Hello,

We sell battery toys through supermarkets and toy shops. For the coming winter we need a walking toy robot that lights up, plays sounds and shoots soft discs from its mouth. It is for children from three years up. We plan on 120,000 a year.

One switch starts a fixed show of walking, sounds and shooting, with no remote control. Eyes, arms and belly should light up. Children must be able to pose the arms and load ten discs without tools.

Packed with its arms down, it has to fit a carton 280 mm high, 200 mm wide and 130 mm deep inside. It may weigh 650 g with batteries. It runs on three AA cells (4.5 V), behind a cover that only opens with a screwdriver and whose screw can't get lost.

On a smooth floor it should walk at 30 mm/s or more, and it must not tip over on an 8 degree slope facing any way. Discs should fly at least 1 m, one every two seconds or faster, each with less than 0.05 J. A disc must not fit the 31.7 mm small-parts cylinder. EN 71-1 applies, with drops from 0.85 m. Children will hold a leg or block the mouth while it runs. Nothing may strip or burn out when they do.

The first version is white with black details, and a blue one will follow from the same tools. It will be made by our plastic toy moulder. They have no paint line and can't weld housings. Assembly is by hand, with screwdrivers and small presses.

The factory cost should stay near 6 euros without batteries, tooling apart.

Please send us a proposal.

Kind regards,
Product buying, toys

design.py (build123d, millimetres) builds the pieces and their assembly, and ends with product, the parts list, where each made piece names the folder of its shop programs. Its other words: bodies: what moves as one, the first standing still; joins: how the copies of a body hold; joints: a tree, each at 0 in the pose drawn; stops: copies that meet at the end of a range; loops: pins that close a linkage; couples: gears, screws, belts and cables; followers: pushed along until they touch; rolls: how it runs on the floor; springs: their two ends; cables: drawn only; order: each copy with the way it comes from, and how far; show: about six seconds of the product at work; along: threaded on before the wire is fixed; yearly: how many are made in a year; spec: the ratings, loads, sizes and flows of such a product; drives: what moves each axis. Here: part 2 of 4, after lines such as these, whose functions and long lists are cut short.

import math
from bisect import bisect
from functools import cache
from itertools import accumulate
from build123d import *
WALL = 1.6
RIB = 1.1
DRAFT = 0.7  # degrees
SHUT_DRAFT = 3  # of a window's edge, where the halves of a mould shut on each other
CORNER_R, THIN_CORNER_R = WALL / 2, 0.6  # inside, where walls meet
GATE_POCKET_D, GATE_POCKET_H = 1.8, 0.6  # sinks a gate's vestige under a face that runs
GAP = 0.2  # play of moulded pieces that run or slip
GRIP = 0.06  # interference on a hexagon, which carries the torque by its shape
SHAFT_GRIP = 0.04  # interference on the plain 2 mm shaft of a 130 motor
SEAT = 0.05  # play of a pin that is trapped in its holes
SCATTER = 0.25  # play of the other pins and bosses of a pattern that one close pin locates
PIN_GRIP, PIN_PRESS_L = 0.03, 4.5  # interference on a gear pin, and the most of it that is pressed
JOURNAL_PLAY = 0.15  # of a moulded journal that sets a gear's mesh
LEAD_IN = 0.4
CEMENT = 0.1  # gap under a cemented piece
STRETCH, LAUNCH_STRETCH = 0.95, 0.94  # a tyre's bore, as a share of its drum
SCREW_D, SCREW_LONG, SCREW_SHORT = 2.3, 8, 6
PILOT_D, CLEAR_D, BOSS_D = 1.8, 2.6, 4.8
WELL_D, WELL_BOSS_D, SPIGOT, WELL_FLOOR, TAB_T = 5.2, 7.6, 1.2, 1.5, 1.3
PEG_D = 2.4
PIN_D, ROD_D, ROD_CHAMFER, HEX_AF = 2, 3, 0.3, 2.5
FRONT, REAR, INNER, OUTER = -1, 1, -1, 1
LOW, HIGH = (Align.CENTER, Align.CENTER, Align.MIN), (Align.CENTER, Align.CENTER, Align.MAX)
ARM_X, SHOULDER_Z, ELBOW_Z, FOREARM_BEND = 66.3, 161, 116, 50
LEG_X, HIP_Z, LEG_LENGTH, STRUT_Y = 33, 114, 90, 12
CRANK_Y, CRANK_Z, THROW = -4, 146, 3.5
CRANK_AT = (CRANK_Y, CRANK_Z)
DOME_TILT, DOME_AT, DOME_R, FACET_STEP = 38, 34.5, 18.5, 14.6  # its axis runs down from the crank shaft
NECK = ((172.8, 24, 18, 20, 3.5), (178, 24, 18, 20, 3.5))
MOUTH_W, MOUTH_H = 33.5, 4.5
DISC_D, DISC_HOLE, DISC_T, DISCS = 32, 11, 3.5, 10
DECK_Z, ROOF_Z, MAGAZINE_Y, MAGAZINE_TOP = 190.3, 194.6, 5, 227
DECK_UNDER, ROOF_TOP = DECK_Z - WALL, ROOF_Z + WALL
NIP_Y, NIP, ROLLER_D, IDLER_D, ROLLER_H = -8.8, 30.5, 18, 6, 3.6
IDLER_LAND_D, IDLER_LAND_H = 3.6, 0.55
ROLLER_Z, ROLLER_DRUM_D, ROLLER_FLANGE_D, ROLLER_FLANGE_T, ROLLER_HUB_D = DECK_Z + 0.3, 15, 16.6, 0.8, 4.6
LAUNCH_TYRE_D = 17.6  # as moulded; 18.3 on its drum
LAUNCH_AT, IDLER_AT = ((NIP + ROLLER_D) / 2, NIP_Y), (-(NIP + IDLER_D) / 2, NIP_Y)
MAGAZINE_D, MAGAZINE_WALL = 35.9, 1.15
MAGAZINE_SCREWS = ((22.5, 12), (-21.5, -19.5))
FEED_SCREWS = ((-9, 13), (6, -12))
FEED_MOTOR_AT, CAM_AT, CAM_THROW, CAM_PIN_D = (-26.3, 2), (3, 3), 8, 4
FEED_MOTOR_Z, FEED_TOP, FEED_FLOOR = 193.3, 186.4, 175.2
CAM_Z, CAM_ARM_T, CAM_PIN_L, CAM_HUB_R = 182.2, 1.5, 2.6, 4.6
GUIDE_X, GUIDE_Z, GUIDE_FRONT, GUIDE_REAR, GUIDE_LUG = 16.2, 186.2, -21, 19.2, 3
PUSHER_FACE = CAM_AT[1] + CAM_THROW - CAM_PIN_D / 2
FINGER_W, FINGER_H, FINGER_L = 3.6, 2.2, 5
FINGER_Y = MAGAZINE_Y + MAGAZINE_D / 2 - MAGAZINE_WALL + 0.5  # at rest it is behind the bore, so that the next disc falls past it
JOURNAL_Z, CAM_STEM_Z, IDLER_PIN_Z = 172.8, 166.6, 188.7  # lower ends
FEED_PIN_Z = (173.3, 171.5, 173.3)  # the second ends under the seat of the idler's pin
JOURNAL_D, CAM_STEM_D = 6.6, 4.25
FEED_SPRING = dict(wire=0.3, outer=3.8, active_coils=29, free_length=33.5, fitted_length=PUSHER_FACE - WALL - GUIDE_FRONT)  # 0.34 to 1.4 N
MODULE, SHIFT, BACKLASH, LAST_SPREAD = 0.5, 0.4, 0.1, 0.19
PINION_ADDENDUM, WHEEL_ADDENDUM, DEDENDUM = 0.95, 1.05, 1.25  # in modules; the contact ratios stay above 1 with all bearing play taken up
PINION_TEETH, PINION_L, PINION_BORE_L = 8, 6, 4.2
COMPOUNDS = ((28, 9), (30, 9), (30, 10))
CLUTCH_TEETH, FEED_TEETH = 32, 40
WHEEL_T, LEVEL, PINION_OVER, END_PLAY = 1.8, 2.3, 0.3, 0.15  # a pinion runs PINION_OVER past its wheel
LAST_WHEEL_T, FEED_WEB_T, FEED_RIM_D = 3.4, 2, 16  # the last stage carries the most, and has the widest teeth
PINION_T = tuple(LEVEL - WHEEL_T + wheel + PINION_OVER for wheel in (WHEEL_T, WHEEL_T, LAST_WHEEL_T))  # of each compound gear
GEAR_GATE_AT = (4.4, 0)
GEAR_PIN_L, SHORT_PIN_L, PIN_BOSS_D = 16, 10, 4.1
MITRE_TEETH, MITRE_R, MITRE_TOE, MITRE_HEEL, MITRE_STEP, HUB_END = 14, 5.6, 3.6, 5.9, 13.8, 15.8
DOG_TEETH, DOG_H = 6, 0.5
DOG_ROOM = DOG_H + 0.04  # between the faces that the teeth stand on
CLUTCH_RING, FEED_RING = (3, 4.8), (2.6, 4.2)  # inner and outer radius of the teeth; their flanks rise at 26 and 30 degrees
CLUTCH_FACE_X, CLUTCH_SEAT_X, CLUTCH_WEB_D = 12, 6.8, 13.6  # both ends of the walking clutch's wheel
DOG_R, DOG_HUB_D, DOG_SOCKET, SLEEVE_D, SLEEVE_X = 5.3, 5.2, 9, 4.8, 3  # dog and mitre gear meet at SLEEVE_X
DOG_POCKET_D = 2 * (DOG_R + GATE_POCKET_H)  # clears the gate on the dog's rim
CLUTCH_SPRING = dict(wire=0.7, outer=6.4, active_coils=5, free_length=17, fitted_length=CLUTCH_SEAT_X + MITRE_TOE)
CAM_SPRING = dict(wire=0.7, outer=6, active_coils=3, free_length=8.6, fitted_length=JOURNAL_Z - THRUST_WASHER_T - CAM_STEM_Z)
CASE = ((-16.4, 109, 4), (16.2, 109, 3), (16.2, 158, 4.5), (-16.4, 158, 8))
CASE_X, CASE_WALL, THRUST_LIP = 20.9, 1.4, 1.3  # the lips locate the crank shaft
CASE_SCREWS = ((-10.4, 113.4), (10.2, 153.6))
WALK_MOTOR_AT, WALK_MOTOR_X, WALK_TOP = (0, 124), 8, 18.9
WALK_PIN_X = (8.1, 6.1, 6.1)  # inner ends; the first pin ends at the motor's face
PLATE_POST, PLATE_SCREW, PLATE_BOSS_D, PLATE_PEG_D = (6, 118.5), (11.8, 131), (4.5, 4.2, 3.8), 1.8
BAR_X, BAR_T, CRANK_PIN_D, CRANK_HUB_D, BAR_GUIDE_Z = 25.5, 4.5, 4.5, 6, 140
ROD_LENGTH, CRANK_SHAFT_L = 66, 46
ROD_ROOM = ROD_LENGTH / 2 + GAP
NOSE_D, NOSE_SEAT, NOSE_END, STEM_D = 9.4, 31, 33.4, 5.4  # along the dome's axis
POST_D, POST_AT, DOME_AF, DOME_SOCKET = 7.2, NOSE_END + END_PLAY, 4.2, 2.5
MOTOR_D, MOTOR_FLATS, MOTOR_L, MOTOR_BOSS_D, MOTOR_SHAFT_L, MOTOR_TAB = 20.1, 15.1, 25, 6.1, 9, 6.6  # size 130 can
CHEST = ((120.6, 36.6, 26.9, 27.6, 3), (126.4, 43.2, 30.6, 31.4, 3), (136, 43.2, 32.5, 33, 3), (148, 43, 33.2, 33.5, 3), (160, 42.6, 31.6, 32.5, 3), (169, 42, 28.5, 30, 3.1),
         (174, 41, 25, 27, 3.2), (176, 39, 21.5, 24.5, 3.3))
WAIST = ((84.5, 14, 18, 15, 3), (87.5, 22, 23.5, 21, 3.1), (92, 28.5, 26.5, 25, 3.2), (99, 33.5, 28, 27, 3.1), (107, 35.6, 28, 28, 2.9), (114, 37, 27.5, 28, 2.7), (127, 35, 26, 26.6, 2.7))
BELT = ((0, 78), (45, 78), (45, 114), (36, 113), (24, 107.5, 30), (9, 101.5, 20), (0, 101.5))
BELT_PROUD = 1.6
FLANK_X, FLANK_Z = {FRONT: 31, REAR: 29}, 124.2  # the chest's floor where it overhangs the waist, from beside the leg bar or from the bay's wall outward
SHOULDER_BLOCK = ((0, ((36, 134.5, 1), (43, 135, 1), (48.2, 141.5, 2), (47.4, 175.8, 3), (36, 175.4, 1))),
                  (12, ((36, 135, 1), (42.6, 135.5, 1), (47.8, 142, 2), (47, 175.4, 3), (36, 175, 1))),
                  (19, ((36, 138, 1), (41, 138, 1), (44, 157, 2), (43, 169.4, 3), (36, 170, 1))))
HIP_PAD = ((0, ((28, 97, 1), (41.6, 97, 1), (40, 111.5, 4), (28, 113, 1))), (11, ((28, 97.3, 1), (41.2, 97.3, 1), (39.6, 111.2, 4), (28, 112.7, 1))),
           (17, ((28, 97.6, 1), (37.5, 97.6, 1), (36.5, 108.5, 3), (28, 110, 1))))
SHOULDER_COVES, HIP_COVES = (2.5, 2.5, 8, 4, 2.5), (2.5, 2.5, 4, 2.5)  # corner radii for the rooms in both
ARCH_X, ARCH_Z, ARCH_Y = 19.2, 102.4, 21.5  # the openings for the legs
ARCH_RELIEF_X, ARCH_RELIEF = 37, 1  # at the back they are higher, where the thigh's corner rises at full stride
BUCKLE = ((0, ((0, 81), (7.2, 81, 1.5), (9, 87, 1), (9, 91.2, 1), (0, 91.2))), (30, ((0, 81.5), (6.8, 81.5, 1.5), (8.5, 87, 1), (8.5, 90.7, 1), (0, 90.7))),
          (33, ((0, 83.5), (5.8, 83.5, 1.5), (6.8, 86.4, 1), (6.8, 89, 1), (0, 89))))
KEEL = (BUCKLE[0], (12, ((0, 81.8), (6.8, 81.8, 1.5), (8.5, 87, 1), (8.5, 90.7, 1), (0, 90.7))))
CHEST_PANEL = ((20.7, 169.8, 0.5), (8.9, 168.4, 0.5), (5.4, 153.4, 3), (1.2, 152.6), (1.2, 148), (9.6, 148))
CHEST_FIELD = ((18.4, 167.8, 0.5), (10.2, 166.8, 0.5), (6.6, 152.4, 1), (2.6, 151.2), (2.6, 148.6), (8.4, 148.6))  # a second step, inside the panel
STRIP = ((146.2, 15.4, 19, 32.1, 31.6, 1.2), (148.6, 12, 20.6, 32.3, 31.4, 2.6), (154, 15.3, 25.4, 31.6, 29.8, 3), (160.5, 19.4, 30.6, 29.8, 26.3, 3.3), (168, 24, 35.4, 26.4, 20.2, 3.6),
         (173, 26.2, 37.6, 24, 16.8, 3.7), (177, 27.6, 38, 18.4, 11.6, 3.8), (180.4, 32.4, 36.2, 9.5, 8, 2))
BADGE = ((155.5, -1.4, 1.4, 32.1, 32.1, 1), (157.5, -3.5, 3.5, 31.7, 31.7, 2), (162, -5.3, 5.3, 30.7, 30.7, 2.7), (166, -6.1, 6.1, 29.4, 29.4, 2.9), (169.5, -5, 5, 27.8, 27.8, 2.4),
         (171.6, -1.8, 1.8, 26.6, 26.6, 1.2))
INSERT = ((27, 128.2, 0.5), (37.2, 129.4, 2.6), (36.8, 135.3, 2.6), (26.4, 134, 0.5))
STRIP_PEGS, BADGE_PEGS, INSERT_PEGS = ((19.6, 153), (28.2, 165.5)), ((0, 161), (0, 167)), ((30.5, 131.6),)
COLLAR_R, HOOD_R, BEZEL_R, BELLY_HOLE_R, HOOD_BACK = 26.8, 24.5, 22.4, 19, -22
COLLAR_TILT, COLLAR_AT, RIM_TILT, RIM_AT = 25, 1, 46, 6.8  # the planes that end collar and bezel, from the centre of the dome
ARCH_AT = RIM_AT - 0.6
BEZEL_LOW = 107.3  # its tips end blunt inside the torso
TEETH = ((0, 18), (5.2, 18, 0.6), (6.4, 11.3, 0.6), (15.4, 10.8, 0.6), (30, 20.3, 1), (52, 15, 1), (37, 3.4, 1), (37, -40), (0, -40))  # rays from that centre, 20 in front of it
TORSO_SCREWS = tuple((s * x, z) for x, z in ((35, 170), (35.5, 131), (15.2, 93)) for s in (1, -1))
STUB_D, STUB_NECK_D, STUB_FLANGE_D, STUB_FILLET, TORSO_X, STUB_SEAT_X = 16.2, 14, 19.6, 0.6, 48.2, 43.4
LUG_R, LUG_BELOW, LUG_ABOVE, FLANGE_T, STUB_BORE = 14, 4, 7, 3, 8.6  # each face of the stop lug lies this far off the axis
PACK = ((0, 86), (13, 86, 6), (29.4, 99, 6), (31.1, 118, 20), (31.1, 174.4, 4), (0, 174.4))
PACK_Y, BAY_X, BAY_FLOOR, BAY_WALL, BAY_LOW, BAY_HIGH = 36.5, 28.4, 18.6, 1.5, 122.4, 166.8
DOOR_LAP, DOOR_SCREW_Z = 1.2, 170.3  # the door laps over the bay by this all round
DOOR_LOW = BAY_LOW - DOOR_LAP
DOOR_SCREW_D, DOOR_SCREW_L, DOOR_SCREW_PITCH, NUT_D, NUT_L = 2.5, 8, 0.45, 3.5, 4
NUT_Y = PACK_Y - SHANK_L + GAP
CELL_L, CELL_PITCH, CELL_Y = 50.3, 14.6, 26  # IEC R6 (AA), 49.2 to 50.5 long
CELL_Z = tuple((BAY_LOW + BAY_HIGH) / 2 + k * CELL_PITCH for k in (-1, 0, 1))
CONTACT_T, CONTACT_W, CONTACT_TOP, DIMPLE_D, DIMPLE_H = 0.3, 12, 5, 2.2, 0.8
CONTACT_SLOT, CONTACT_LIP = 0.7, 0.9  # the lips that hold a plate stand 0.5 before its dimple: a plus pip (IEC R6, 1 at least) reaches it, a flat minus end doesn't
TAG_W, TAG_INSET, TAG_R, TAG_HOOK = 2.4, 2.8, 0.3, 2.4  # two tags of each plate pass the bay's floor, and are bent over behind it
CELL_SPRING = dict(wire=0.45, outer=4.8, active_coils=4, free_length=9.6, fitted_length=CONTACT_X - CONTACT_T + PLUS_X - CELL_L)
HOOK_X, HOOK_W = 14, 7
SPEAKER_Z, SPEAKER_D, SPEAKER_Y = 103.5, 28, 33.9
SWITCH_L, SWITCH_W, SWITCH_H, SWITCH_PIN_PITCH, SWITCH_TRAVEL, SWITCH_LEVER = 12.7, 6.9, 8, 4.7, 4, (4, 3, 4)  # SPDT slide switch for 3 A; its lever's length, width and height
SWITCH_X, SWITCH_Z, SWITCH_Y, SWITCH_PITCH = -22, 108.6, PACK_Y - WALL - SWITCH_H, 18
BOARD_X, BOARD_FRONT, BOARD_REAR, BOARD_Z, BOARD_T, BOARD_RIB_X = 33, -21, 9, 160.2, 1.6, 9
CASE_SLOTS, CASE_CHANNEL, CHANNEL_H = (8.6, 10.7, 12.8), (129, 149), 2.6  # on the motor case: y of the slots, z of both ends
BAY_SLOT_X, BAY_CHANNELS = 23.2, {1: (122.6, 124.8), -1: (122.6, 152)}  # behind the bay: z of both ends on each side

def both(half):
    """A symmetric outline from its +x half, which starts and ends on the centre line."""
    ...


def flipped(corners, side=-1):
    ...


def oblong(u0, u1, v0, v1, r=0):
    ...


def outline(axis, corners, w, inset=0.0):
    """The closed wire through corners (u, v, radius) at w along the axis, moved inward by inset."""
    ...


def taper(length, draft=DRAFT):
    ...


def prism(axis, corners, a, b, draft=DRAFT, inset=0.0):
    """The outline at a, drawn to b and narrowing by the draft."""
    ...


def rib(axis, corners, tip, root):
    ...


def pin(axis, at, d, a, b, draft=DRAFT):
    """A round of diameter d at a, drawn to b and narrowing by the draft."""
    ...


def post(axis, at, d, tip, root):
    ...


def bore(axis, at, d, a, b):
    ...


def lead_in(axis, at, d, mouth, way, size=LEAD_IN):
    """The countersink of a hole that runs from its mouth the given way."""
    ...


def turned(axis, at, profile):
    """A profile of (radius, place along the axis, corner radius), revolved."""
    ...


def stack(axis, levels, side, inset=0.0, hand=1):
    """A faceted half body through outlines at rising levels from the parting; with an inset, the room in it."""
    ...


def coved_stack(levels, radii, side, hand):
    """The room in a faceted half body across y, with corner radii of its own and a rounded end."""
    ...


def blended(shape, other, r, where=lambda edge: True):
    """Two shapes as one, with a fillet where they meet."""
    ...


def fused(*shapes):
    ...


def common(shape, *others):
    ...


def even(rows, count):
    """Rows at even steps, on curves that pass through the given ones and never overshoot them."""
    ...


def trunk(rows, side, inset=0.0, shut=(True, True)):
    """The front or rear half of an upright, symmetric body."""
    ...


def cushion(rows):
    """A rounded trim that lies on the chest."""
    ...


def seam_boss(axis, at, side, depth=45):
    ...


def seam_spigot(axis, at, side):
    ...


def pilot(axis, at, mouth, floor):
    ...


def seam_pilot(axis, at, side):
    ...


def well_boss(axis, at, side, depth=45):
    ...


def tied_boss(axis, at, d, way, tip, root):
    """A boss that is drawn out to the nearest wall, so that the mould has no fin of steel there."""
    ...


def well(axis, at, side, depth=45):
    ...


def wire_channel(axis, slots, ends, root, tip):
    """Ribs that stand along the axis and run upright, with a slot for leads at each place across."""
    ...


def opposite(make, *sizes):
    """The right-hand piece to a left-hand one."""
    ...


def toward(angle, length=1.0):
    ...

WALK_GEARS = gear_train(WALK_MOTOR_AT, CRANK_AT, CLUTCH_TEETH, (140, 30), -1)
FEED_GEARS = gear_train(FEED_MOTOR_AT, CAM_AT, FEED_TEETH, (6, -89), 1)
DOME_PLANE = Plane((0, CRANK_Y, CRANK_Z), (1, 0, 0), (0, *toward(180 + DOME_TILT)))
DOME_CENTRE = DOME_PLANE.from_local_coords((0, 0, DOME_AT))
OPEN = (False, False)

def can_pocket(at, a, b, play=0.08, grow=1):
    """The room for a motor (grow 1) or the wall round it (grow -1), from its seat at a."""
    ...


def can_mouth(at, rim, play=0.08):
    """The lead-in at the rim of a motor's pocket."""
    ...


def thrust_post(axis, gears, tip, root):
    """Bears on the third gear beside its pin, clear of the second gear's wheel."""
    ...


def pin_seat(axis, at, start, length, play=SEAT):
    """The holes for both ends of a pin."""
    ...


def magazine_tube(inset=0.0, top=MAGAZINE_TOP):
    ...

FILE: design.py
def disc_way(grow=0.0):
    """The chute, and the notch at which the pusher's finger comes in."""
    half, finger = MOUTH_W / 2 + grow, FINGER_W / 2 + 0.5 + grow
    foot = half + taper(ROOF_Z - DECK_Z + 1)
    chute = ((-foot, DECK_Z - 1), (foot, DECK_Z - 1), (half, ROOF_Z + grow, THIN_CORNER_R), (-half, ROOF_Z + grow, THIN_CORNER_R))
    return [prism("y", chute, -40, MAGAZINE_Y, 0), rib("z", oblong(-finger, finger, 15, 30), DECK_Z + DISC_T - 0.2 + grow, DECK_Z - 1)]


def make_magazine():
    half, mouth = MOUTH_W / 2, -28.4
    roof = ((-half - 1.2, mouth, 0.5), (-10, mouth - 2.4), (10, mouth - 2.4), (half + 1.2, mouth, 0.5), (half + 1.2, -21.2), (27, -21.2, 3), (33.4, -15, 3), (33.4, 2.8, 3), (half + 1.2, 2.8), (half + 1.2, MAGAZINE_Y),
            (-half - 1.2, MAGAZINE_Y), (-half - 1.2, NIP_Y + 2.8), (-21, NIP_Y + 1.4, 1), (-21, NIP_Y - 3, 1), (-half - 1.2, NIP_Y - 4))
    lx, ly = LAUNCH_AT
    cradle = common(can_pocket(LAUNCH_AT, ROOF_TOP - 0.5, ROOF_TOP + 6, 1.3, -1), prism("z", ((14, ly - 9), (lx - 3, ly - 11.5), (lx + 1.5, ly - 11.5), (lx + 1.5, ly - 4), (35, ly - 4), (35, ly + 13), (14, ly + 13)), ROOF_TOP - 1, ROOF_TOP + 7))
    slab, pocket = prism("z", oblong(-40, 40, -40, 40), ROOF_Z, ROOF_TOP, 0), can_pocket(LAUNCH_AT, ROOF_TOP, ROOF_TOP + 30)
    roofed = [common(blended(slab, wall, THIN_CORNER_R, lambda edge: edge.center().Z > ROOF_Z + 0.1), prism("z", roof, ROOF_Z, ROOF_TOP + 7, 0)) for wall in (magazine_tube(), cradle)]
    with BuildPart() as magazine:
        add([magazine_tube(), *roofed, prism("z", oblong(-half - 1.25, half + 1.25, mouth + 0.1, MAGAZINE_Y), ROOF_Z + 0.1, DECK_Z)])
        add(post("z", IDLER_AT, PIN_BOSS_D + 0.5, IDLER_PIN_Z + SHORT_PIN_L + 1, ROOF_TOP - 0.5))
        for x, y in MAGAZINE_SCREWS:
            add(prism("z", flipped(oblong(12, abs(x) + 3, y - 3, y + 3, 1.5), 1 if x > 0 else -1), DECK_Z, DECK_Z + TAB_T, 0))
        add([magazine_tube(MAGAZINE_WALL, MAGAZINE_TOP + 1), *disc_way(), pocket.fillet(THIN_CORNER_R, pocket.edges().group_by(Axis.Z)[0]), can_mouth(LAUNCH_AT, ROOF_TOP + 6).cut(magazine_tube(-0.05))], mode=Mode.SUBTRACT)
        add([pin("z", LAUNCH_AT, ROLLER_D + 2.2, DECK_Z - 1, ROOF_Z), pin("z", IDLER_AT, IDLER_D + 1.6, DECK_Z - 1, ROOF_Z)], mode=Mode.SUBTRACT)
        add(post("z", IDLER_AT, IDLER_LAND_D, ROOF_Z - IDLER_LAND_H, ROOF_Z + 0.5))
        add([bore("z", LAUNCH_AT, MOTOR_BOSS_D + 0.1, ROOF_Z - 1, ROOF_TOP + 1), pin_seat("z", IDLER_AT, IDLER_PIN_Z, SHORT_PIN_L), *(bore("z", at, CLEAR_D, DECK_Z - 1, DECK_Z + 2) for at in MAGAZINE_SCREWS)], mode=Mode.SUBTRACT)
    return magazine.part


def feed_level(k):
    """The z of the upper face of the k-th wheel."""
    return FEED_TOP - k * LEVEL


def feed_bush(grow=0.0):
    return pin("z", CAM_AT, JOURNAL_D + JOURNAL_PLAY + 2 * grow, feed_level(3) - FEED_WEB_T, JOURNAL_Z + END_PLAY, 0.55)


def make_feed_plate():
    """The gear pins are pressed into it. The first locates it in the deck, beside the motor's pinion, and two cups on the deck's bosses keep it from turning."""
    under, cup_top = FEED_FLOOR - WELL_FLOOR, FEED_FLOOR + SPIGOT
    pin_tops, bush_top = [feed_level(k) - WHEEL_T - PINION_T[k] - END_PLAY for k in range(3)], feed_level(3) - FEED_WEB_T - END_PLAY
    with BuildPart() as plate:
        add(prism("z", ((-20.2, -9.6, 3), (8, -15.6, 4), (12, 5, 6), (-7, 17.4, 4), (-20.6, 6.5, 3)), FEED_FLOOR, under, 0))
        for at, foot, top in zip(FEED_GEARS[1:4], FEED_PIN_Z, pin_tops):
            add([post("z", at, PIN_BOSS_D, top, under + 0.5), bore("z", at, PIN_BOSS_D, foot - 1, under + 0.5)])
            add([pin_seat("z", at, foot, GEAR_PIN_L, -PIN_GRIP), lead_in("z", at, PIN_D, top, -1, GAP)], mode=Mode.SUBTRACT)
            if top > foot + PIN_PRESS_L:  # above its press seat a deep hole has draft
                add(post("z", at, PIN_D, foot + PIN_PRESS_L, top + 1), mode=Mode.SUBTRACT)
        for at in FEED_SCREWS:
            add(bore("z", at, BOSS_D + 2.6, under, cup_top))
            add([bore("z", at, BOSS_D + SCATTER, FEED_FLOOR, cup_top + 1), lead_in("z", at, BOSS_D + SCATTER, cup_top, -1, GAP), bore("z", at, CLEAR_D, under - 1, cup_top)], mode=Mode.SUBTRACT)
        add([post("z", CAM_AT, JOURNAL_D + 2.6, end, under + 0.5) for end in (JOURNAL_Z + END_PLAY, bush_top)])
        add(feed_bush(), mode=Mode.SUBTRACT)
    return plate.part


def pusher_bore():
    return pin("y", (GUIDE_X, GUIDE_Z), PIN_D + 0.36, GUIDE_REAR, PUSHER_FACE - WALL - 0.1, 0.55)


def make_pusher():
    top, cx, front = DECK_UNDER - GAP, CAM_AT[0], PUSHER_FACE - WALL
    left, tail = cx - CAM_THROW - 1, FINGER_Y + FINGER_L
    finger = ((FINGER_Y, top - 0.5), (FINGER_Y + 0.08, DECK_Z + FINGER_H), (FINGER_Y + 0.6, DECK_Z + FINGER_H), (tail, DECK_Z - 0.1), (tail, top - 0.5))  # its ramp of 28 degrees slips back under the stack
    with BuildPart() as pusher:
        add(prism("z", ((left, front), (GUIDE_X, front), (GUIDE_X, GUIDE_REAR - 0.4), (8, GUIDE_REAR - 0.4), (2.8, tail, 1), (-2.8, tail, 1), (left, 18, 2)), top, top - 1.4, 0))
        add(prism("z", oblong(left, GUIDE_X, front, PUSHER_FACE), top, top - 3.9))  # the bar that the cam drives
        add(prism("z", oblong(GUIDE_X - 2.3, GUIDE_X + 2.3, front, GUIDE_REAR - GAP), top, GUIDE_Z - 2.1))
        add(common(prism("x", finger, -3, 3, 0), prism("z", oblong(-FINGER_W / 2, FINGER_W / 2, 15, 30), top - 1, DECK_Z + 4)))
        add(pusher_bore(), mode=Mode.SUBTRACT)
    return pusher.part


def make_feed_cam():
    """Its stem passes through the feed wheel, and a spring under the wheel draws their face teeth together."""
    face, end = feed_level(3) + DOG_ROOM - CAM_Z, CAM_STEM_Z - CAM_Z
    with BuildPart() as cam:
        with BuildSketch():
            Circle(CAM_HUB_R)
            with Locations((CAM_THROW / 2, 0)):
                SlotCenterToCenter(CAM_THROW, CAM_PIN_D + 0.4)
        extrude(amount=CAM_ARM_T)
        with Locations((CAM_THROW, 0, CAM_ARM_T)):
            Cylinder(CAM_PIN_D / 2, CAM_PIN_L, align=LOW)
        chamfer(cam.edges().group_by(Axis.Z)[-1], 0.3)
        add([bore("z", (0, 0), 2 * CAM_HUB_R, face, 0), *face_teeth(FEED_RING, face, -1, 0.5), pin("z", (0, 0), CAM_STEM_D, face, end, 0.55)])
        add([pilot("z", (0, 0), end - 0.5, end + SCREW_LONG), post("z", (0, 0), 2, end + SCREW_LONG - 1, face + 2 * WALL), post("z", (0, 0), 2 * (CAM_HUB_R - WALL), face + WALL, CAM_ARM_T + 1)], mode=Mode.SUBTRACT)
    return cam.part


def make_launch_roller():
    """It is pressed on until the motor's shaft meets the floor of its bore; two flanges keep the tyre on."""
    r, flange, t, hub, shaft = ROLLER_DRUM_D / 2, ROLLER_FLANGE_D / 2, ROLLER_FLANGE_T, ROLLER_HUB_D / 2, (PIN_D - SHAFT_GRIP) / 2
    floor = ROOF_TOP - MOTOR_SHAFT_L - ROLLER_Z
    with BuildPart() as roller:
        add(turned("z", (0, 0), ((0, floor - 1), (hub - 0.05, floor - 1), (hub + 0.05, 0), (flange, 0), (flange, t), (r, t), (r, ROLLER_H - t), (flange, ROLLER_H - t), (flange, ROLLER_H),
                                 (r - 1.2, ROLLER_H), (r - 1.3, 1.3), (hub + 0.1, 1.3), (hub, ROLLER_H), (shaft + 0.3, ROLLER_H), (shaft, ROLLER_H - 1.5), (shaft, floor), (0, floor))))
    return roller.part


def make_launch_tyre():
    """Shore 80 A. Its stretch gives a hoop stress of 0.5 MPa, of which 20000 rpm takes away 0.33."""
    with BuildPart() as tyre:
        Cylinder(LAUNCH_TYRE_D / 2, ROLLER_H - 2 * ROLLER_FLANGE_T, align=LOW)
        Hole(ROLLER_DRUM_D / 2 * LAUNCH_STRETCH)
    return tyre.part


def make_idler():
    """It goes in either way up, and runs between two lands that keep its gate's vestige off deck and roof."""
    with BuildPart() as idler:
        add(pin("z", (0, 0), IDLER_D, 0, ROOF_Z - DECK_Z - 2 * (IDLER_LAND_H + END_PLAY)))
        Hole(PIN_D / 2 + 0.08, 10)
    return idler.part


def make_foam_disc():
    with BuildPart() as disc:
        Cylinder(DISC_D / 2, DISC_T, align=LOW)
        Hole(DISC_HOLE / 2)
    return disc.part


# ======== Torso
def belly_cut(tilt, at):
    """All that lies in front of a plane that leans forward over the dome."""
    plane = Plane(DOME_CENTRE, (1, 0, 0), (0, *toward(180 + tilt)))
    return Solid.make_box(80, 80, 40, Plane(plane.from_local_coords((-40, -40, at)), plane.x_dir, plane.z_dir))


def hood(r, back=HOOD_BACK):
    """A half ball round the dome, on a drafted neck."""
    y, z = DOME_CENTRE.Y, DOME_CENTRE.Z
    return turned("y", (0, z), ((0, back), (r + taper(back - y, 1), back), (r - taper(r, 1), y - r, r - 1), (0, y - r)))


def leg_arches(side, grow=0.0):
    corners = oblong(ARCH_X, 60, 70, ARCH_Z, 1.5)
    if side == REAR:
        top = ARCH_Z + ARCH_RELIEF
        corners = (*corners[:3], (ARCH_RELIEF_X + 2 * ARCH_RELIEF, ARCH_Z), (ARCH_RELIEF_X, top), (ARCH_X, top, 1.5))
    return [prism("y", flipped(corners, s), -side * 2, side * (ARCH_Y + 1 * (side > 0) + grow), SHUT_DRAFT, -grow) for s in (1, -1)]


def bay(inset=0.0, top=45):
    """The floor stays square along both ends, where the contact plates stand on it."""
    box = prism("y", oblong(-BAY_X, BAY_X, BAY_LOW, BAY_HIGH), BAY_FLOOR + inset, top, -DRAFT, inset)
    floor, sides, _ = box.edges().group_by(Axis.Y)
    return box.fillet(CORNER_R - inset, sides + floor.filter_by(lambda edge: abs(edge.center().X) < 1))


def chest_form(side, inset):
    """The room in the chest keeps a whole wall off the crease over the waist."""
    chest = trunk(CHEST, side, inset)
    if inset == WALL:
        chest = chest.cut(*(rib("y", flipped(oblong(FLANK_X[side], 50, HIP_Z, FLANK_Z, CORNER_R), s), -side * 2, side * 34) for s in (1, -1)))
    return chest


def back_form(inset):
    """The chest's back with its pack."""
    chest, pack = chest_form(REAR, inset), prism("y", both(PACK), 14, PACK_Y - inset, 1, inset - 0.3)
    pack = pack.fillet(1.2 - inset / 2, pack.edges().group_by(Axis.Y)[-1])
    return chest.fuse(pack) if inset else blended(chest, pack, CORNER_R, lambda edge: edge.center().Z > CHEST[0][0] + 1)


@cache
def torso_form(side, inset=0.0):
    forms = [chest_form(side, inset) if side == FRONT else back_form(inset), trunk(WAIST, side, inset),
             common(trunk(WAIST, side, inset - BELT_PROUD or 0.25), prism("y", both(BELT), -side * 2, side * 40, DRAFT, inset))]
    forms += [coved_stack(levels, radii, side, s) if inset == WALL else stack("y", levels, side, inset, s)
              for levels, radii in ((SHOULDER_BLOCK, SHOULDER_COVES), (HIP_PAD, HIP_COVES)) for s in (1, -1)]
    form = fused(*forms).fuse(stack("y", [(w, both(half)) for w, half in (BUCKLE if side == FRONT else KEEL)], side, inset))
    return form.fuse(buckle_boss(inset)) if side == FRONT else form


def stub_seats(grow=0.0):
    return [bore("x", (0, SHOULDER_Z), STUB_D + 2 * (GAP + grow), s * 40, s * 52) for s in (1, -1)]


def torso_fittings(side):
    """Shoulder bearings, cradles and end stops for the cross rods, and the ribs that hold gearbox and board."""
    fittings, x, bearing = [], BAR_X + BAR_T + 0.4, STUB_D / 2 + 2.9
    for s in (1, -1):
        fittings.append(rib("y", flipped(oblong(STUB_SEAT_X + 0.2, 50, SHOULDER_Z - bearing, SHOULDER_Z + bearing), s), -side * 2, side * 25))
        fittings.append(rib("y", flipped(oblong(x, x + WALL, HIP_Z - 4.8, HIP_Z + 4.8), s), -side * 2, side * 34))
        for z in (HIP_Z - 4, HIP_Z, HIP_Z + 4):  # gussets take a sideways pull on the foot
            fittings.append(rib("y", flipped(oblong(x + 0.6, 40, z - 0.6, z + 0.6), s), -side * 2, side * 34))
        if side == FRONT:  # a shelf keeps the leg bar on its crank pin
            fittings.append(rib("y", flipped(oblong(x, 50, BAR_GUIDE_Z, BAR_GUIDE_Z + 1.3), s), 2, -36))
    if side == FRONT:
        places, low, tip, edge, root = (BOARD_RIB_X, -BOARD_RIB_X), 149, CASE[0][0] - 0.1, BOARD_FRONT + 1.9, -36
    else:  # one rib, in the gap between the sockets
        places, low, tip, edge, root = CAM_AT[:1], CASE[2][1] + 0.3, BOARD_REAR - 2, BOARD_REAR + 0.1, BAY_FLOOR
    slot = prism("y", oblong(-30, 30, BOARD_Z - 0.1, BOARD_Z + BOARD_T + 0.1), 0, edge, 0)
    return fittings + [rib("y", oblong(at - RIB / 2, at + RIB / 2, low, BOARD_Z + 4), tip, root).cut(slot) for at in places]


def arm_stops(side):
    """The stub's lug points to the rear when the arm hangs, and swings between these ribs."""
    x, shelf = STUB_SEAT_X - FLANGE_T - GAP, SHOULDER_Z + LUG_ABOVE + 0.08
    if side == FRONT:
        return [rib("y", flipped(oblong(x, 46, SHOULDER_Z - LUG_R - 0.2, SHOULDER_Z - STUB_FLANGE_D / 2 - 0.5), s), -LUG_BELOW, -25) for s in (1, -1)]
    corners = ((x, shelf), (46, shelf), (46, shelf + 1.4), (x + 1.3, shelf + 1.4), (x + 1.3, 178), (x, 178))
    return [rib("y", flipped(corners, s), 7.6, 25) for s in (1, -1)]


def chest_depth(x, z):
    _, half, front, _, n = min(even(CHEST, 200), key=lambda row: abs(row[0] - z))
    return front * (1 - (abs(x) / (half - 0.7)) ** n) ** (1 / n)


def stake_seat(at):
    """The y of the flat inside the chest on which a trim's peg is staked."""
    return -round(chest_depth(abs(at[0]) + 2, at[1] + 1.5) - 2.6, 1)


def trim_pegs():
    return [*BADGE_PEGS, *((s * x, z) for x, z in (*STRIP_PEGS, *INSERT_PEGS) for s in (1, -1))]


def belly_hole(grow=0.0):
    return common(hood(HOOD_R + CEMENT + grow, -14), belly_cut(RIM_TILT + 180, -RIM_AT - 0.1 - grow)).fuse(pin("y", (0, DOME_CENTRE.Z), 2 * (BELLY_HOLE_R + 0.15 + grow), -15, -56))


def buckle_boss(inset):
    if inset:
        return prism("y", oblong(-4.2, 4.2, 86.6, 96.4, 3.8), -18, inset - 31.2, 2, inset)
    return turned("z", (0, -27), ((0, 87.6), (5.3, 87.6), (4.3, 97.8, 4), (0, 98.2)))


def make_front_torso():
    collar = hood(COLLAR_R, -19).cut(belly_cut(COLLAR_TILT, COLLAR_AT))
    inside = [*torso_fittings(FRONT), *arm_stops(FRONT), *(seam_boss("y", at, FRONT) for at in TORSO_SCREWS), *(post("y", at, BOSS_D, stake_seat(at), -40) for at in trim_pegs()),
              *(prism("y", flipped(CHEST_PANEL, s), -20, -40, 0, -0.2).cut(trunk(CHEST, FRONT, WALL + 0.7)) for s in (1, -1))]
    with BuildPart() as torso:
        add(torso_form(FRONT))
        for s in (1, -1):
            add(prism("y", flipped(CHEST_PANEL, s), -40, -22, DRAFT).cut(trunk(CHEST, FRONT, 0.55)), mode=Mode.SUBTRACT)
            add(prism("y", flipped(CHEST_FIELD, s), -40, -22, DRAFT).cut(trunk(CHEST, FRONT, 1.1)), mode=Mode.SUBTRACT)
            add(common(trunk(CHEST, FRONT, -1.1), prism("y", flipped(INSERT, s), -14, -40, DRAFT, -1.3)))
            add(prism("y", flipped(INSERT, s), -14, -40, -DRAFT, -0.1).cut(trunk(CHEST, FRONT, 0.3)), mode=Mode.SUBTRACT)
        add(collar)
        add(torso_form(FRONT, WALL).cut(*inside), mode=Mode.SUBTRACT)
        add([seam_spigot("y", at, FRONT) for at in TORSO_SCREWS])
        add([belly_hole(), neck_hole(FRONT), *leg_arches(FRONT), *stub_seats(), bore("x", (0, HIP_Z), ROD_D + 0.1, -ROD_ROOM, ROD_ROOM)], mode=Mode.SUBTRACT)
        add([*(seam_pilot("y", at, FRONT) for at in TORSO_SCREWS), *(bore("y", at, PEG_D + 0.2, stake_seat(at) + 1, -40) for at in trim_pegs())], mode=Mode.SUBTRACT)
    return torso.part


def neck_hole(side, grow=0.0):
    _, w, front, back, n = NECK[0]
    return trunk(tuple((z, w + 1.15 + grow, front + 1.15 + grow, back + 1.15 + grow, n) for z in (173, 180)), side, 1.0, OPEN)


def contact_places():
    """Side, height of the middle, and whether it bridges two cells."""
    return (1, CELL_Z[0], False), (-1, (CELL_Z[0] + CELL_Z[1]) / 2, True), (1, (CELL_Z[1] + CELL_Z[2]) / 2, True), (-1, CELL_Z[2], False)


def cell_stations(bridge):
    """Where the cells meet a contact plate, from its middle."""
    return (-CELL_PITCH / 2, CELL_PITCH / 2) if bridge else (0,)


def tag_stations(bridge):
    return tuple(s * ((CONTACT_W + bridge * CELL_PITCH) / 2 - TAG_INSET) for s in (-1, 1))


def hook_windows(grow=0.0):
    half = HOOK_W / 2 + GAP + grow
    return [prism("y", oblong(s * HOOK_X - half, s * HOOK_X + half, DOOR_LOW - 2.4 - grow, BAY_LOW + 0.3 + grow), PACK_Y - WALL + 0.1 + grow, BAY_FLOOR - 3, -SHUT_DRAFT) for s in (1, -1)]


def door_outline():
    x, high = BAY_X + DOOR_LAP, BAY_HIGH + DOOR_LAP
    return both(((0, DOOR_LOW), (x, DOOR_LOW, 1.5), (x, high, 1.5), (4, high), (4, DOOR_SCREW_Z + 2.9, 3), (0, DOOR_SCREW_Z + 2.9)))


def switch_screws():
    return [(SWITCH_X, SWITCH_Z + s * SWITCH_PITCH / 2) for s in (1, -1)]


def bay_cove(side, sunk=0.05):
    """Rounds the corner in which a side of the bay meets the chest's wall."""
    nook = common(trunk(CHEST, REAR, WALL - sunk), prism("y", flipped(oblong(BAY_X + BAY_WALL - sunk, 36, CHEST[1][0], BAY_HIGH), side), BAY_FLOOR - BAY_WALL, 45)).solid()
    return nook.cut(nook.fillet(CORNER_R, nook.edges().sort_by(Axis.Y)[-1:]))


def rear_room():
    """The room in the back, round the bay and the rib that carries the door's ledge."""
    walls = bay(-BAY_WALL), rib("y", oblong(-40, 40, DOOR_LOW - WALL, 176), PACK_Y - 2 * WALL, 40)
    room = torso_form(REAR, WALL).cut(*walls)
    over_bay = new_edges(torso_form(REAR, WALL), *walls, combined=room).filter_by(lambda edge: edge.length > BAY_X and edge.center().Z > BAY_HIGH)
    return room.fillet(CORNER_R, over_bay)

def make_rear_torso():
    speaker_ring = post("y", (0, SPEAKER_Z), SPEAKER_D + 2.6, SPEAKER_Y - 2.4, 40).cut(bore("y", (0, SPEAKER_Z), SPEAKER_D + GAP, 20, SPEAKER_Y), bore("y", (0, SPEAKER_Z), SPEAKER_D - 4, 20, 45))
    inside = [*torso_fittings(REAR), *arm_stops(REAR), bay_cove(1), bay_cove(-1), speaker_ring, *(tied_boss("y", at, WELL_BOSS_D, (0, 4), -2, 45) for at in TORSO_SCREWS[:2]), *(well_boss("y", at, REAR) for at in TORSO_SCREWS[2:]),
              *(tied_boss("y", at, BOSS_D, (0, up), SWITCH_Y, 40) for at, up in zip(switch_screws(), (2.6, -3))), tied_boss("y", (0, DOOR_SCREW_Z), 2 * NUT_D - 0.4, (0, 3), PACK_Y - DOOR_SCREW_L - 2.2, 40),
              *(wire_channel("y", (s * BAY_SLOT_X,), ends, BAY_FLOOR - BAY_WALL, BAY_FLOOR - BAY_WALL - 1.8) for s, ends in BAY_CHANNELS.items())]
    guides, slot_x, lip_x = [], BAY_X - CONTACT_SLOT, BAY_X - CONTACT_SLOT - CONTACT_LIP
    for side, z, bridge in contact_places():
        for s in (1, -1):
            edge = s * (CONTACT_W + bridge * CELL_PITCH) / 2
            corners = ((BAY_X + 0.6, edge + s * 0.25), (slot_x, edge + s * 0.25), (slot_x, edge - s * 1.1), (lip_x, edge - s * 1.1), (lip_x, edge + s * 2), (BAY_X + 0.6, edge + s * 2))
            guides.append(rib("y", tuple((side * x, z + dz) for x, dz in corners), BAY_FLOOR + 9, BAY_FLOOR - 0.5))
    saddles = [rib("y", oblong(-18, 18, z - 0.6, z + 0.6), BAY_FLOOR + 3.4, BAY_FLOOR - 0.5) for z in (CELL_Z[1] - CELL_PITCH / 2, CELL_Z[1] + CELL_PITCH / 2)]
    grille = [(0, SPEAKER_Z)] + [(toward(360 * k / count, r)[0], SPEAKER_Z + toward(360 * k / count, r)[1]) for r, count in ((5.4, 8), (10.2, 15)) for k in range(count)]
    slot_w, slot_l = SWITCH_LEVER[1] + 1, SWITCH_LEVER[0] + SWITCH_TRAVEL + 1
    with BuildPart() as torso:
        add(torso_form(REAR))
        add(rear_room().cut(*inside), mode=Mode.SUBTRACT)
        add([bay().cut(*guides, *saddles), prism("y", door_outline(), PACK_Y - WALL, 40, 0, -0.15), *hook_windows()], mode=Mode.SUBTRACT)
        add([neck_hole(REAR), *leg_arches(REAR), *stub_seats()], mode=Mode.SUBTRACT)
        add([bore("x", (STRUT_Y, HIP_Z), ROD_D + 0.1, -ROD_ROOM, ROD_ROOM), prism("y", oblong(-ROD_ROOM - 0.05, ROD_ROOM + 0.05, HIP_Z - ROD_D / 2 - 0.06, HIP_Z + ROD_D / 2 + 0.06), STRUT_Y, -1, -0.6)], mode=Mode.SUBTRACT)
        add([cut for at in TORSO_SCREWS for cut in well("y", at, REAR)], mode=Mode.SUBTRACT)
        add([*(bore("y", at, 3, SPEAKER_Y, 40) for at in grille), *(pilot("y", at, SWITCH_Y - 0.5, PACK_Y - 1) for at in switch_screws()),
             prism("y", oblong(SWITCH_X - slot_w / 2, SWITCH_X + slot_w / 2, SWITCH_Z - slot_l / 2, SWITCH_Z + slot_l / 2, 0.5), 33, 40, 0)], mode=Mode.SUBTRACT)
        add([bore("y", (0, DOOR_SCREW_Z), d, PACK_Y, y) for d, y in ((NUT_D + GAP, NUT_Y), (NUT_D, NUT_Y - NUT_L - 0.4))], mode=Mode.SUBTRACT)
        add([prism("y", flipped(oblong(BAY_X - 1, BAY_X + 0.05, z + tag - TAG_W / 2 - GAP, z + tag + TAG_W / 2 + GAP), side), BAY_FLOOR + 0.2, BAY_FLOOR - BAY_WALL - 0.1, 0)
             for side, z, bridge in contact_places() for tag in tag_stations(bridge)], mode=Mode.SUBTRACT)
    return torso.part


def staked(at, set_down):
    """A trim's peg: as moulded, or with its end staked to a head of the same volume."""
    seat, head_d, head_h = stake_seat(at), 4, 0.8
    if set_down:
        return bore("y", at, PEG_D, seat, -45).fuse(bore("y", at, head_d, seat, seat + head_h))
    return bore("y", at, PEG_D, seat + head_h * (head_d / PEG_D) ** 2, -45)


def chest_trim(shape, pegs, set_down, under=-0.06):
    with BuildPart() as trim:
        add(shape)
        add([common(staked(at, set_down), trunk(CHEST, FRONT, -0.6)) for at in pegs])
        add(trunk(CHEST, FRONT, under).cut(*(staked(at, set_down) for at in pegs)), mode=Mode.SUBTRACT)
    return trim.part


@cache
def make_left_chest_strip(set_down=True):
    return chest_trim(cushion(STRIP).cut(hood(COLLAR_R + 0.06, -19)), STRIP_PEGS, set_down)


def make_right_chest_strip(set_down=True):
    return opposite(make_left_chest_strip, set_down)


def make_badge(set_down=True):
    return chest_trim(cushion(BADGE), BADGE_PEGS, set_down)


@cache
def make_left_side_insert(set_down=True):
    return chest_trim(common(trunk(CHEST, FRONT, -1.0), prism("y", INSERT, -14, -40)).cut(post("y", (0, DOME_CENTRE.Z), 2 * COLLAR_R, -45, -14)), INSERT_PEGS, set_down, 0.24)


def make_right_side_insert(set_down=True):
    return opposite(make_left_side_insert, set_down)


def make_bezel():
    lip = belly_cut(RIM_TILT, RIM_AT - WALL)
    with BuildPart() as bezel:
        add(hood(BEZEL_R))
        add([hood(BEZEL_R - WALL, HOOD_BACK + 1).cut(lip), hood(BELLY_HOLE_R, HOOD_BACK + 1), belly_cut(RIM_TILT, RIM_AT)], mode=Mode.SUBTRACT)
        split(bisect_by=Plane.XY.offset(BEZEL_LOW))
    return bezel.part


def make_arch():
    rays = [outline("y", [(k * x, DOME_CENTRE.Z + k * z, k * sum(r)) for x, z, *r in both(TEETH)], DOME_CENTRE.Y - 20 * k) for k in (0.3, 1.3)]
    crest = DOME_CENTRE.Z + BEZEL_R + CEMENT
    with BuildPart() as piece:
        add(hood(HOOD_R))
        add([hood(BEZEL_R + CEMENT, HOOD_BACK + 1), Solid.make_loft(rays, ruled=True), belly_cut(RIM_TILT, ARCH_AT)], mode=Mode.SUBTRACT)
        add(prism("y", oblong(-2, 2, crest - 1, crest + GATE_POCKET_H), HOOD_BACK + 1, HOOD_BACK - 2), mode=Mode.SUBTRACT)  # over the bezel's gate
    return piece.part


def facet_ways():
    return [Vector(*toward(360 * (k + ring % 2 / 2) / max(count, 1), math.sin(math.radians(FACET_STEP * ring))), math.cos(math.radians(FACET_STEP * ring)))
            for ring, count in enumerate((1, 6, 12, 16, 20, 22, 22)) for k in range(count)]


def make_dome():
    post_end = POST_AT - DOME_AT
    floor = post_end + DOME_SOCKET + WELL_FLOOR
    ball = Solid.make_box(44, 44, 22, Plane((-22, -22, 0)))
    for way in facet_ways():
        ball = ball.split(Plane(way * (DOME_R - 0.25), z_dir=way), Keep.BOTTOM)
    with BuildPart() as dome:
        add(ball)
        Sphere(DOME_R - 1.7, rotation=(0, 0, 7), mode=Mode.SUBTRACT)
        add(pin("z", (0, 0), POST_D, post_end, DOME_R - 1.4, -0.55))
        add([hexagon(DOME_AF + SEAT, post_end, DOME_SOCKET), bore("z", (0, 0), CLEAR_D, post_end, floor + 1), post("z", (0, 0), 4.7, floor, DOME_R + 1)], mode=Mode.SUBTRACT)
    return dome.part


# ======== Gears. Each has a tooth on +x.
def involute_half_angle(r, pitch_r, thickness):
    base = pitch_r * math.cos(math.radians(20))
    roll = lambda radius: math.tan(a := math.acos(min(base / radius, 1))) - a
    return thickness / (2 * pitch_r) + roll(pitch_r) - roll(r)


def gear_face(teeth, z):
    """Pinions have a positive shift and their wheels the same negative one. The last wheels keep their full teeth, and stand further off."""
    shift, pitch_r = SHIFT if teeth < 17 else 0 if teeth in (CLUTCH_TEETH, FEED_TEETH) else -SHIFT, MODULE * teeth / 2
    thickness = MODULE * (math.pi / 2 + 2 * shift * math.tan(math.radians(20))) - BACKLASH / 2
    root, tip = pitch_r + MODULE * (shift - DEDENDUM), pitch_r + MODULE * (shift + (PINION_ADDENDUM if shift > 0 else WHEEL_ADDENDUM))
    start = max(root + 0.05, pitch_r * math.cos(math.radians(20)))
    radii, edges = (root, start, 0.55 * start + 0.45 * tip, tip), []
    for k in range(teeth + 1):
        up, down = ([(*toward(360 * k / teeth + s * math.degrees(involute_half_angle(max(r, start), pitch_r, thickness)), r), z) for r in radii] for s in (-1, 1))
        if k:
            edges.append(Edge.make_line(foot, up[0]))
        if k < teeth:
            edges += [Edge.make_line(*up[:2]), Edge.make_three_point_arc(*up[1:]), Edge.make_line(up[3], down[3]), Edge.make_three_point_arc(*down[:0:-1]), Edge.make_line(*down[1::-1])]
        foot = down[0]
    return Face(Wire(edges))


def gate_pocket(at):
    return pin("z", at, GATE_POCKET_D, 0, GATE_POCKET_H, 10)


def compound_gear(stage):
    """It runs between two bosses, and its gate lies sunk in the wheel, outside them."""
    wheel, pinion = COMPOUNDS[stage]
    with BuildPart() as gear:
        extrude(gear_face(wheel, 0), WHEEL_T, dir=(0, 0, 1))
        extrude(gear_face(pinion, WHEEL_T), PINION_T[stage], dir=(0, 0, 1))
        Hole(PIN_D / 2 + 0.05, 10)
        add(gate_pocket(GEAR_GATE_AT), mode=Mode.SUBTRACT)
    return gear.part


def make_first_gear():
    return compound_gear(0)


def make_second_gear():
    return compound_gear(1)


def make_third_gear():
    return compound_gear(2)


def make_pinion():
    """It is pressed on until the motor's shaft meets the floor of its bore."""
    with BuildPart() as pinion:
        extrude(gear_face(PINION_TEETH, 0), PINION_L, dir=(0, 0, 1))
        add([bore("z", (0, 0), PIN_D - SHAFT_GRIP, PINION_L - PINION_BORE_L, PINION_L + 1), lead_in("z", (0, 0), PIN_D, PINION_L, -1, GAP), gate_pocket((0, 0))], mode=Mode.SUBTRACT)
    return pinion.part


def make_feed_wheel():
    """Its hub runs in the feed plate, and is the bearing for the cam's stem; its rim hangs down round the plate's bush."""
    end = feed_level(3) - JOURNAL_Z
    with BuildPart() as wheel:
        extrude(gear_face(FEED_TEETH, 0), LAST_WHEEL_T, dir=(0, 0, 1))
        add(turned("z", (0, 0), ((0, FEED_WEB_T), (FEED_RIM_D / 2 - 0.1, FEED_WEB_T, CORNER_R), (FEED_RIM_D / 2, LAST_WHEEL_T), (0, LAST_WHEEL_T))), mode=Mode.SUBTRACT)
        add([pin("z", (0, 0), JOURNAL_D, FEED_WEB_T, end, 0.55), *face_teeth(FEED_RING, 0, -1, 0)])
        add(pin("z", (0, 0), CAM_STEM_D + JOURNAL_PLAY, -DOG_ROOM, end + 1, 0.55), mode=Mode.SUBTRACT)
    return wheel.part


def face_teeth(ring, z, way, phase):
    """Clutch teeth with sloping flanks, which let go."""
    def section(r):
        half = 2 * r * math.tan(math.radians(90 / DOG_TEETH))
        return outline("x", ((-half * 0.75, z - way * 0.01), (half * 0.75, z - way * 0.01), (half * 0.25, z + way * DOG_H), (-half * 0.25, z + way * DOG_H)), r)
    tooth = Solid.make_loft([section(r) for r in ring], ruled=True)
    return [tooth.rotate(Axis.Z, 360 * (k + phase) / DOG_TEETH) for k in range(DOG_TEETH)]


def make_clutch_wheel():
    """It runs and slides on the dog's sleeve, and the dog lies sunk in its face."""
    floor, seat = WALL + DOG_ROOM, CLUTCH_FACE_X - CLUTCH_SEAT_X
    with BuildPart() as wheel:
        extrude(gear_face(CLUTCH_TEETH, 0), LAST_WHEEL_T, dir=(0, 0, 1))
        add([bore("z", (0, 0), CLUTCH_WEB_D, LAST_WHEEL_T, floor + WELL_FLOOR), pin("z", (0, 0), SLEEVE_D + 2.6, floor, seat)])
        add(bore("z", (0, 0), DOG_POCKET_D, -1, floor), mode=Mode.SUBTRACT)
        add(face_teeth(CLUTCH_RING, floor, -1, 0))
        add(bore("z", (0, 0), SLEEVE_D + JOURNAL_PLAY, 0, seat + 1), mode=Mode.SUBTRACT)
    return wheel.part


def hexagon(across, z, depth):
    return Solid.extrude(Face(outline("z", [toward(60 * k, across / math.sqrt(3)) for k in range(6)], z)), (0, 0, depth))


def hexagon_way(mouth, end):
    """The lead-in of a hexagon socket, and the round hole through which the shaft reaches it."""
    d, way = HEX_AF + 0.5, math.copysign(1, end - mouth)
    return turned("z", (0, 0), ((0, mouth - way * LEAD_IN), (d / 2 - LEAD_IN, mouth - way * LEAD_IN), (d / 2, mouth), (d / 2 + taper(end + way - mouth, 0.55), end + way), (0, end + way)))


def make_clutch_dog():
    """It is pressed onto the crank shaft over the length of its socket."""
    hub, journal, end = (CLUTCH_FACE_X - x for x in (HUB_END - END_PLAY, CLUTCH_SEAT_X - DOG_H - GAP, SLEEVE_X))
    with BuildPart() as dog:
        Cylinder(DOG_R, WALL, align=LOW)
        add([post("z", (0, 0), DOG_HUB_D - 0.1, hub, 0.5), bore("z", (0, 0), SLEEVE_D, WALL, journal), pin("z", (0, 0), SLEEVE_D, journal, end), *face_teeth(CLUTCH_RING, WALL, 1, 0.5)])
        add([hexagon(HEX_AF - GRIP, hub - 1, DOG_SOCKET + 1), hexagon_way(hub + DOG_SOCKET, end)], mode=Mode.SUBTRACT)
    return dog.part


def mitre_teeth():
    """The apex of the pitch cone is the origin."""
    cone, module = MITRE_R * math.sqrt(2), 2 * MITRE_R / MITRE_TEETH
    radii = [cone + module * k for k in (-1.2, -0.55, 0, 0.45, 0.85)]  # on the back cone
    flank = [(math.degrees(involute_half_angle(r, cone, module * math.pi / 2 - 0.12)) * math.sqrt(2), math.tan(math.pi / 4 + math.atan(r / cone - 1))) for r in radii]
    rays = [toward(360 * k / MITRE_TEETH + s * half, slope) for k in range(MITRE_TEETH) for s in (-1, 1) for half, slope in flank[::-s]]
    teeth = Solid.make_loft([Wire.make_polygon([(x * z, y * z, z) for x, y in rays]) for z in (MITRE_TOE, MITRE_HEEL)], ruled=True)
    return common(teeth, Solid.make_cylinder(MITRE_R + 0.45, MITRE_HEEL + 1))


def make_mitre_gear():
    """It is pressed onto the crank shaft until its nose meets the dog's sleeve, and so shuts the clutch spring in."""
    with BuildPart() as gear:
        add([mitre_teeth(), pin("z", (0, 0), 6, MITRE_HEEL - 0.2, HUB_END, 0.55), pin("z", (0, 0), SLEEVE_D + 0.05, MITRE_TOE + 0.2, -SLEEVE_X, 0.55)])
        add([hexagon(HEX_AF - GRIP, MITRE_TOE - 1, 9), hexagon_way(MITRE_TOE, -SLEEVE_X), hexagon_way(MITRE_TOE + 7, HUB_END)], mode=Mode.SUBTRACT)
    return gear.part


def make_dome_gear():
    """Its stem runs in the nose of the gear case, and ends in a hexagon for the dome."""
    end = POST_AT + DOME_SOCKET
    with BuildPart() as gear:
        add([mitre_teeth(), pin("z", (0, 0), 7, MITRE_HEEL - 0.2, MITRE_STEP, 0.55), pin("z", (0, 0), STEM_D, MITRE_STEP - 0.2, NOSE_END, 0.55), hexagon(DOME_AF, NOSE_END - 0.2, end - NOSE_END + 0.2)])
        add([pilot("z", (0, 0), end + 0.5, end - SCREW_LONG - 4), pin("z", (0, 0), 3.4, MITRE_TOE - 1, end - SCREW_LONG - 5.4)], mode=Mode.SUBTRACT)
    return gear.part


def make_crank():
    """Its hub runs in the gear case; z counts from the middle of the shaft."""
    web, face, hub = CASE_X + 0.3, BAR_X - 1.5, HUB_END + THRUST_LIP + GAP
    with BuildPart() as crank:
        with Locations((0, 0, web)):
            Cylinder(THROW + 3.4, face - web, align=LOW)
        add([post("z", (0, 0), CRANK_HUB_D, hub, web + 0.5), bore("z", (THROW, 0), CRANK_PIN_D + 2, face - 0.5, BAR_X - GAP), pin("z", (THROW, 0), CRANK_PIN_D, face, BAR_X + BAR_T - 0.1, 0.55)])
        chamfer(crank.edges().group_by(Axis.Z)[-1], 0.3)
        add([hexagon(HEX_AF - GRIP, hub - 1, CRANK_SHAFT_L / 2 - hub + 1), lead_in("z", (0, 0), HEX_AF, hub, 1), post("z", (THROW, 0), 1.8, face, BAR_X + BAR_T)], mode=Mode.SUBTRACT)
    return crank.part


def make_crank_shaft():
    with BuildPart() as shaft:
        with BuildSketch():
            RegularPolygon(HEX_AF / 2, 6, major_radius=False)
        extrude(amount=CRANK_SHAFT_L)
        r, c = HEX_AF / math.sqrt(3) + 0.05, ROD_CHAMFER + 0.05
        add(turned("z", (0, 0), ((0, 0), (r - c, 0), (r, c), (r, CRANK_SHAFT_L - c), (r - c, CRANK_SHAFT_L), (0, CRANK_SHAFT_L))), mode=Mode.INTERSECT)
    return shaft.part


def rod(d, length):
    with BuildPart() as piece:
        Cylinder(d / 2, length, align=LOW)
        chamfer(piece.edges().filter_by(GeomType.CIRCLE), ROD_CHAMFER)
    return piece.part


def make_cross_rod():
    return rod(ROD_D, ROD_LENGTH)


def make_guide_rod():
    return rod(PIN_D, GUIDE_REAR - GUIDE_FRONT + 2 * GUIDE_LUG)


def coil(wire, outer, fitted_length, **_):
    with BuildPart() as spring:
        Cylinder(outer / 2, fitted_length, align=LOW)
        Hole(outer / 2 - wire)
    return spring.part


def make_clutch_spring():
    return coil(**CLUTCH_SPRING)


def make_cam_spring():
    return coil(**CAM_SPRING)


def make_cell_spring():
    return coil(**CELL_SPRING)


def make_feed_spring():
    return coil(**FEED_SPRING)


# ======== Walking gearbox
def on_dome_axis(profile):
    return Solid.revolve(Face(outline("y", profile, 0)), 360, Axis.Z).moved(DOME_PLANE.location * Rot(0, 0, 90))


def case_form(side, inset=0.0):
    form = prism("x", CASE, -side * (inset > 0), side * (CASE_X - WALL * inset / CASE_WALL), DRAFT, inset)
    return form.fillet(CORNER_R + CASE_WALL - inset, form.edges().group_by(Axis.X)[-(side > 0)])


def dome_bearing(grow=0.0):
    hub, neck, step = 3.62 + grow, (STEM_D + GAP) / 2 + grow, MITRE_STEP + END_PLAY + grow
    return on_dome_axis(((0, 5), (hub, 5), (hub, step), (neck, step), (neck - taper(NOSE_END + 1 - step, 0.55), NOSE_END + 1), (0, NOSE_END + 1)))


def case_half(side, inside, outside, holes):
    nose = on_dome_axis(((0, 9), (NOSE_D / 2 + 0.6, 9), (NOSE_D / 2 + 0.6, NOSE_SEAT), (NOSE_D / 2, NOSE_SEAT), (NOSE_D / 2, NOSE_END), (0, NOSE_END)))
    rods = [(y, HIP_Z) for y in (0, STRUT_Y)]
    with BuildPart() as case:
        add([case_form(side), common(nose, Solid.make_box(30, 80, 80, Plane((-30 * (side < 0), -50, 100)))), *outside])
        add([post("x", at, 5.6, side * (BAR_X - 0.3), side * (CASE_X - 0.5)) for at in rods])
        add(case_form(side, CASE_WALL).cut(post("x", CRANK_AT, 8.6, side * HUB_END, side * 25), *inside), mode=Mode.SUBTRACT)
        if side > 0:
            add([seam_spigot("x", at, side) for at in CASE_SCREWS])
        add([post("x", CRANK_AT, CRANK_HUB_D + JOURNAL_PLAY, side * (HUB_END + THRUST_LIP), side * 25), bore("x", CRANK_AT, 3.4, side * 14, side * 25),
             lead_in("x", CRANK_AT, 3.4, side * HUB_END, side, 0.3), lead_in("x", CRANK_AT, CRANK_HUB_D + GAP, side * CASE_X, -side, 0.3)], mode=Mode.SUBTRACT)
        add([dome_bearing(), *(bore("x", at, ROD_D + SEAT, side * 6, side * 30) for at in rods),
             *(post("x", at, ROD_D + 0.3, side * (CASE_X + 1.3), side * 30) for at in rods), *holes], mode=Mode.SUBTRACT)
    return case.part


def make_gear_case():
    """The gear pins are pressed into it."""
    seat, (first, second, third) = WALK_MOTOR_X + WALL, (WALK_TOP - k * LEVEL + END_PLAY for k in range(3))
    inside = [*(tied_boss("x", at, BOSS_D + 0.3, (0, 3 * way), -2, 25) for at, way in zip(CASE_SCREWS, (-1, 1))), tied_boss("x", PLATE_SCREW, BOSS_D, (3, 0), seat, 25),
              post("x", PLATE_POST, 3.8, seat, 25), bore("x", PLATE_POST, PLATE_PEG_D, WALK_MOTOR_X + GAP, seat + 1),
              post("x", WALK_GEARS[1], PIN_BOSS_D, first, 25), post("x", WALK_GEARS[2], PIN_BOSS_D, second, 25), thrust_post("x", WALK_GEARS, third, 25)]
    outside = [post("x", at, 4.4, x + GEAR_PIN_L + 1, CASE_X - 0.5) for at, x in zip(WALK_GEARS[1:4], WALK_PIN_X)]
    holes = [*(seam_pilot("x", at, 1) for at in CASE_SCREWS), pilot("x", PLATE_SCREW, seat - 0.5, seat + SCREW_SHORT), *(pin_seat("x", at, x, GEAR_PIN_L, -PIN_GRIP) for at, x in zip(WALK_GEARS[1:4], WALK_PIN_X)),
             *(lead_in("x", at, PIN_D, x, 1, GAP) for at, x in zip(WALK_GEARS[1:4], (first, second, CASE_X - WALL)))]
    return case_half(1, inside, outside, holes)


def make_motor_case():
    my, mz = WALK_MOTOR_AT
    back, upright = WALK_MOTOR_X - MOTOR_L - 0.1, Plane((0, my, mz), (0, 0, 1), (1, 0, 0)).location
    cradle = can_pocket((0, 0), -20, -8, 1.3, -1).cut(can_pocket((0, 0), back, -6, 0.05), can_mouth((0, 0), -8)).moved(upright)
    inside = [cradle, *(tied_boss("x", at, WELL_BOSS_D, (3 * way, 3 * way), 2, -25) for at, way in zip(CASE_SCREWS, (-1, 1)))]
    holes = [prism("x", oblong(my - MOTOR_TAB - 1.8, my + MOTOR_TAB + 1.8, mz - 3.6, mz + 3.6, 1), back + 0.5, -25, DRAFT), *(cut for at in CASE_SCREWS for cut in well("x", at, -1, 25))]
    return case_half(-1, inside, [wire_channel("x", CASE_SLOTS, CASE_CHANNEL, -CASE_X, -CASE_X - CHANNEL_H)], holes)
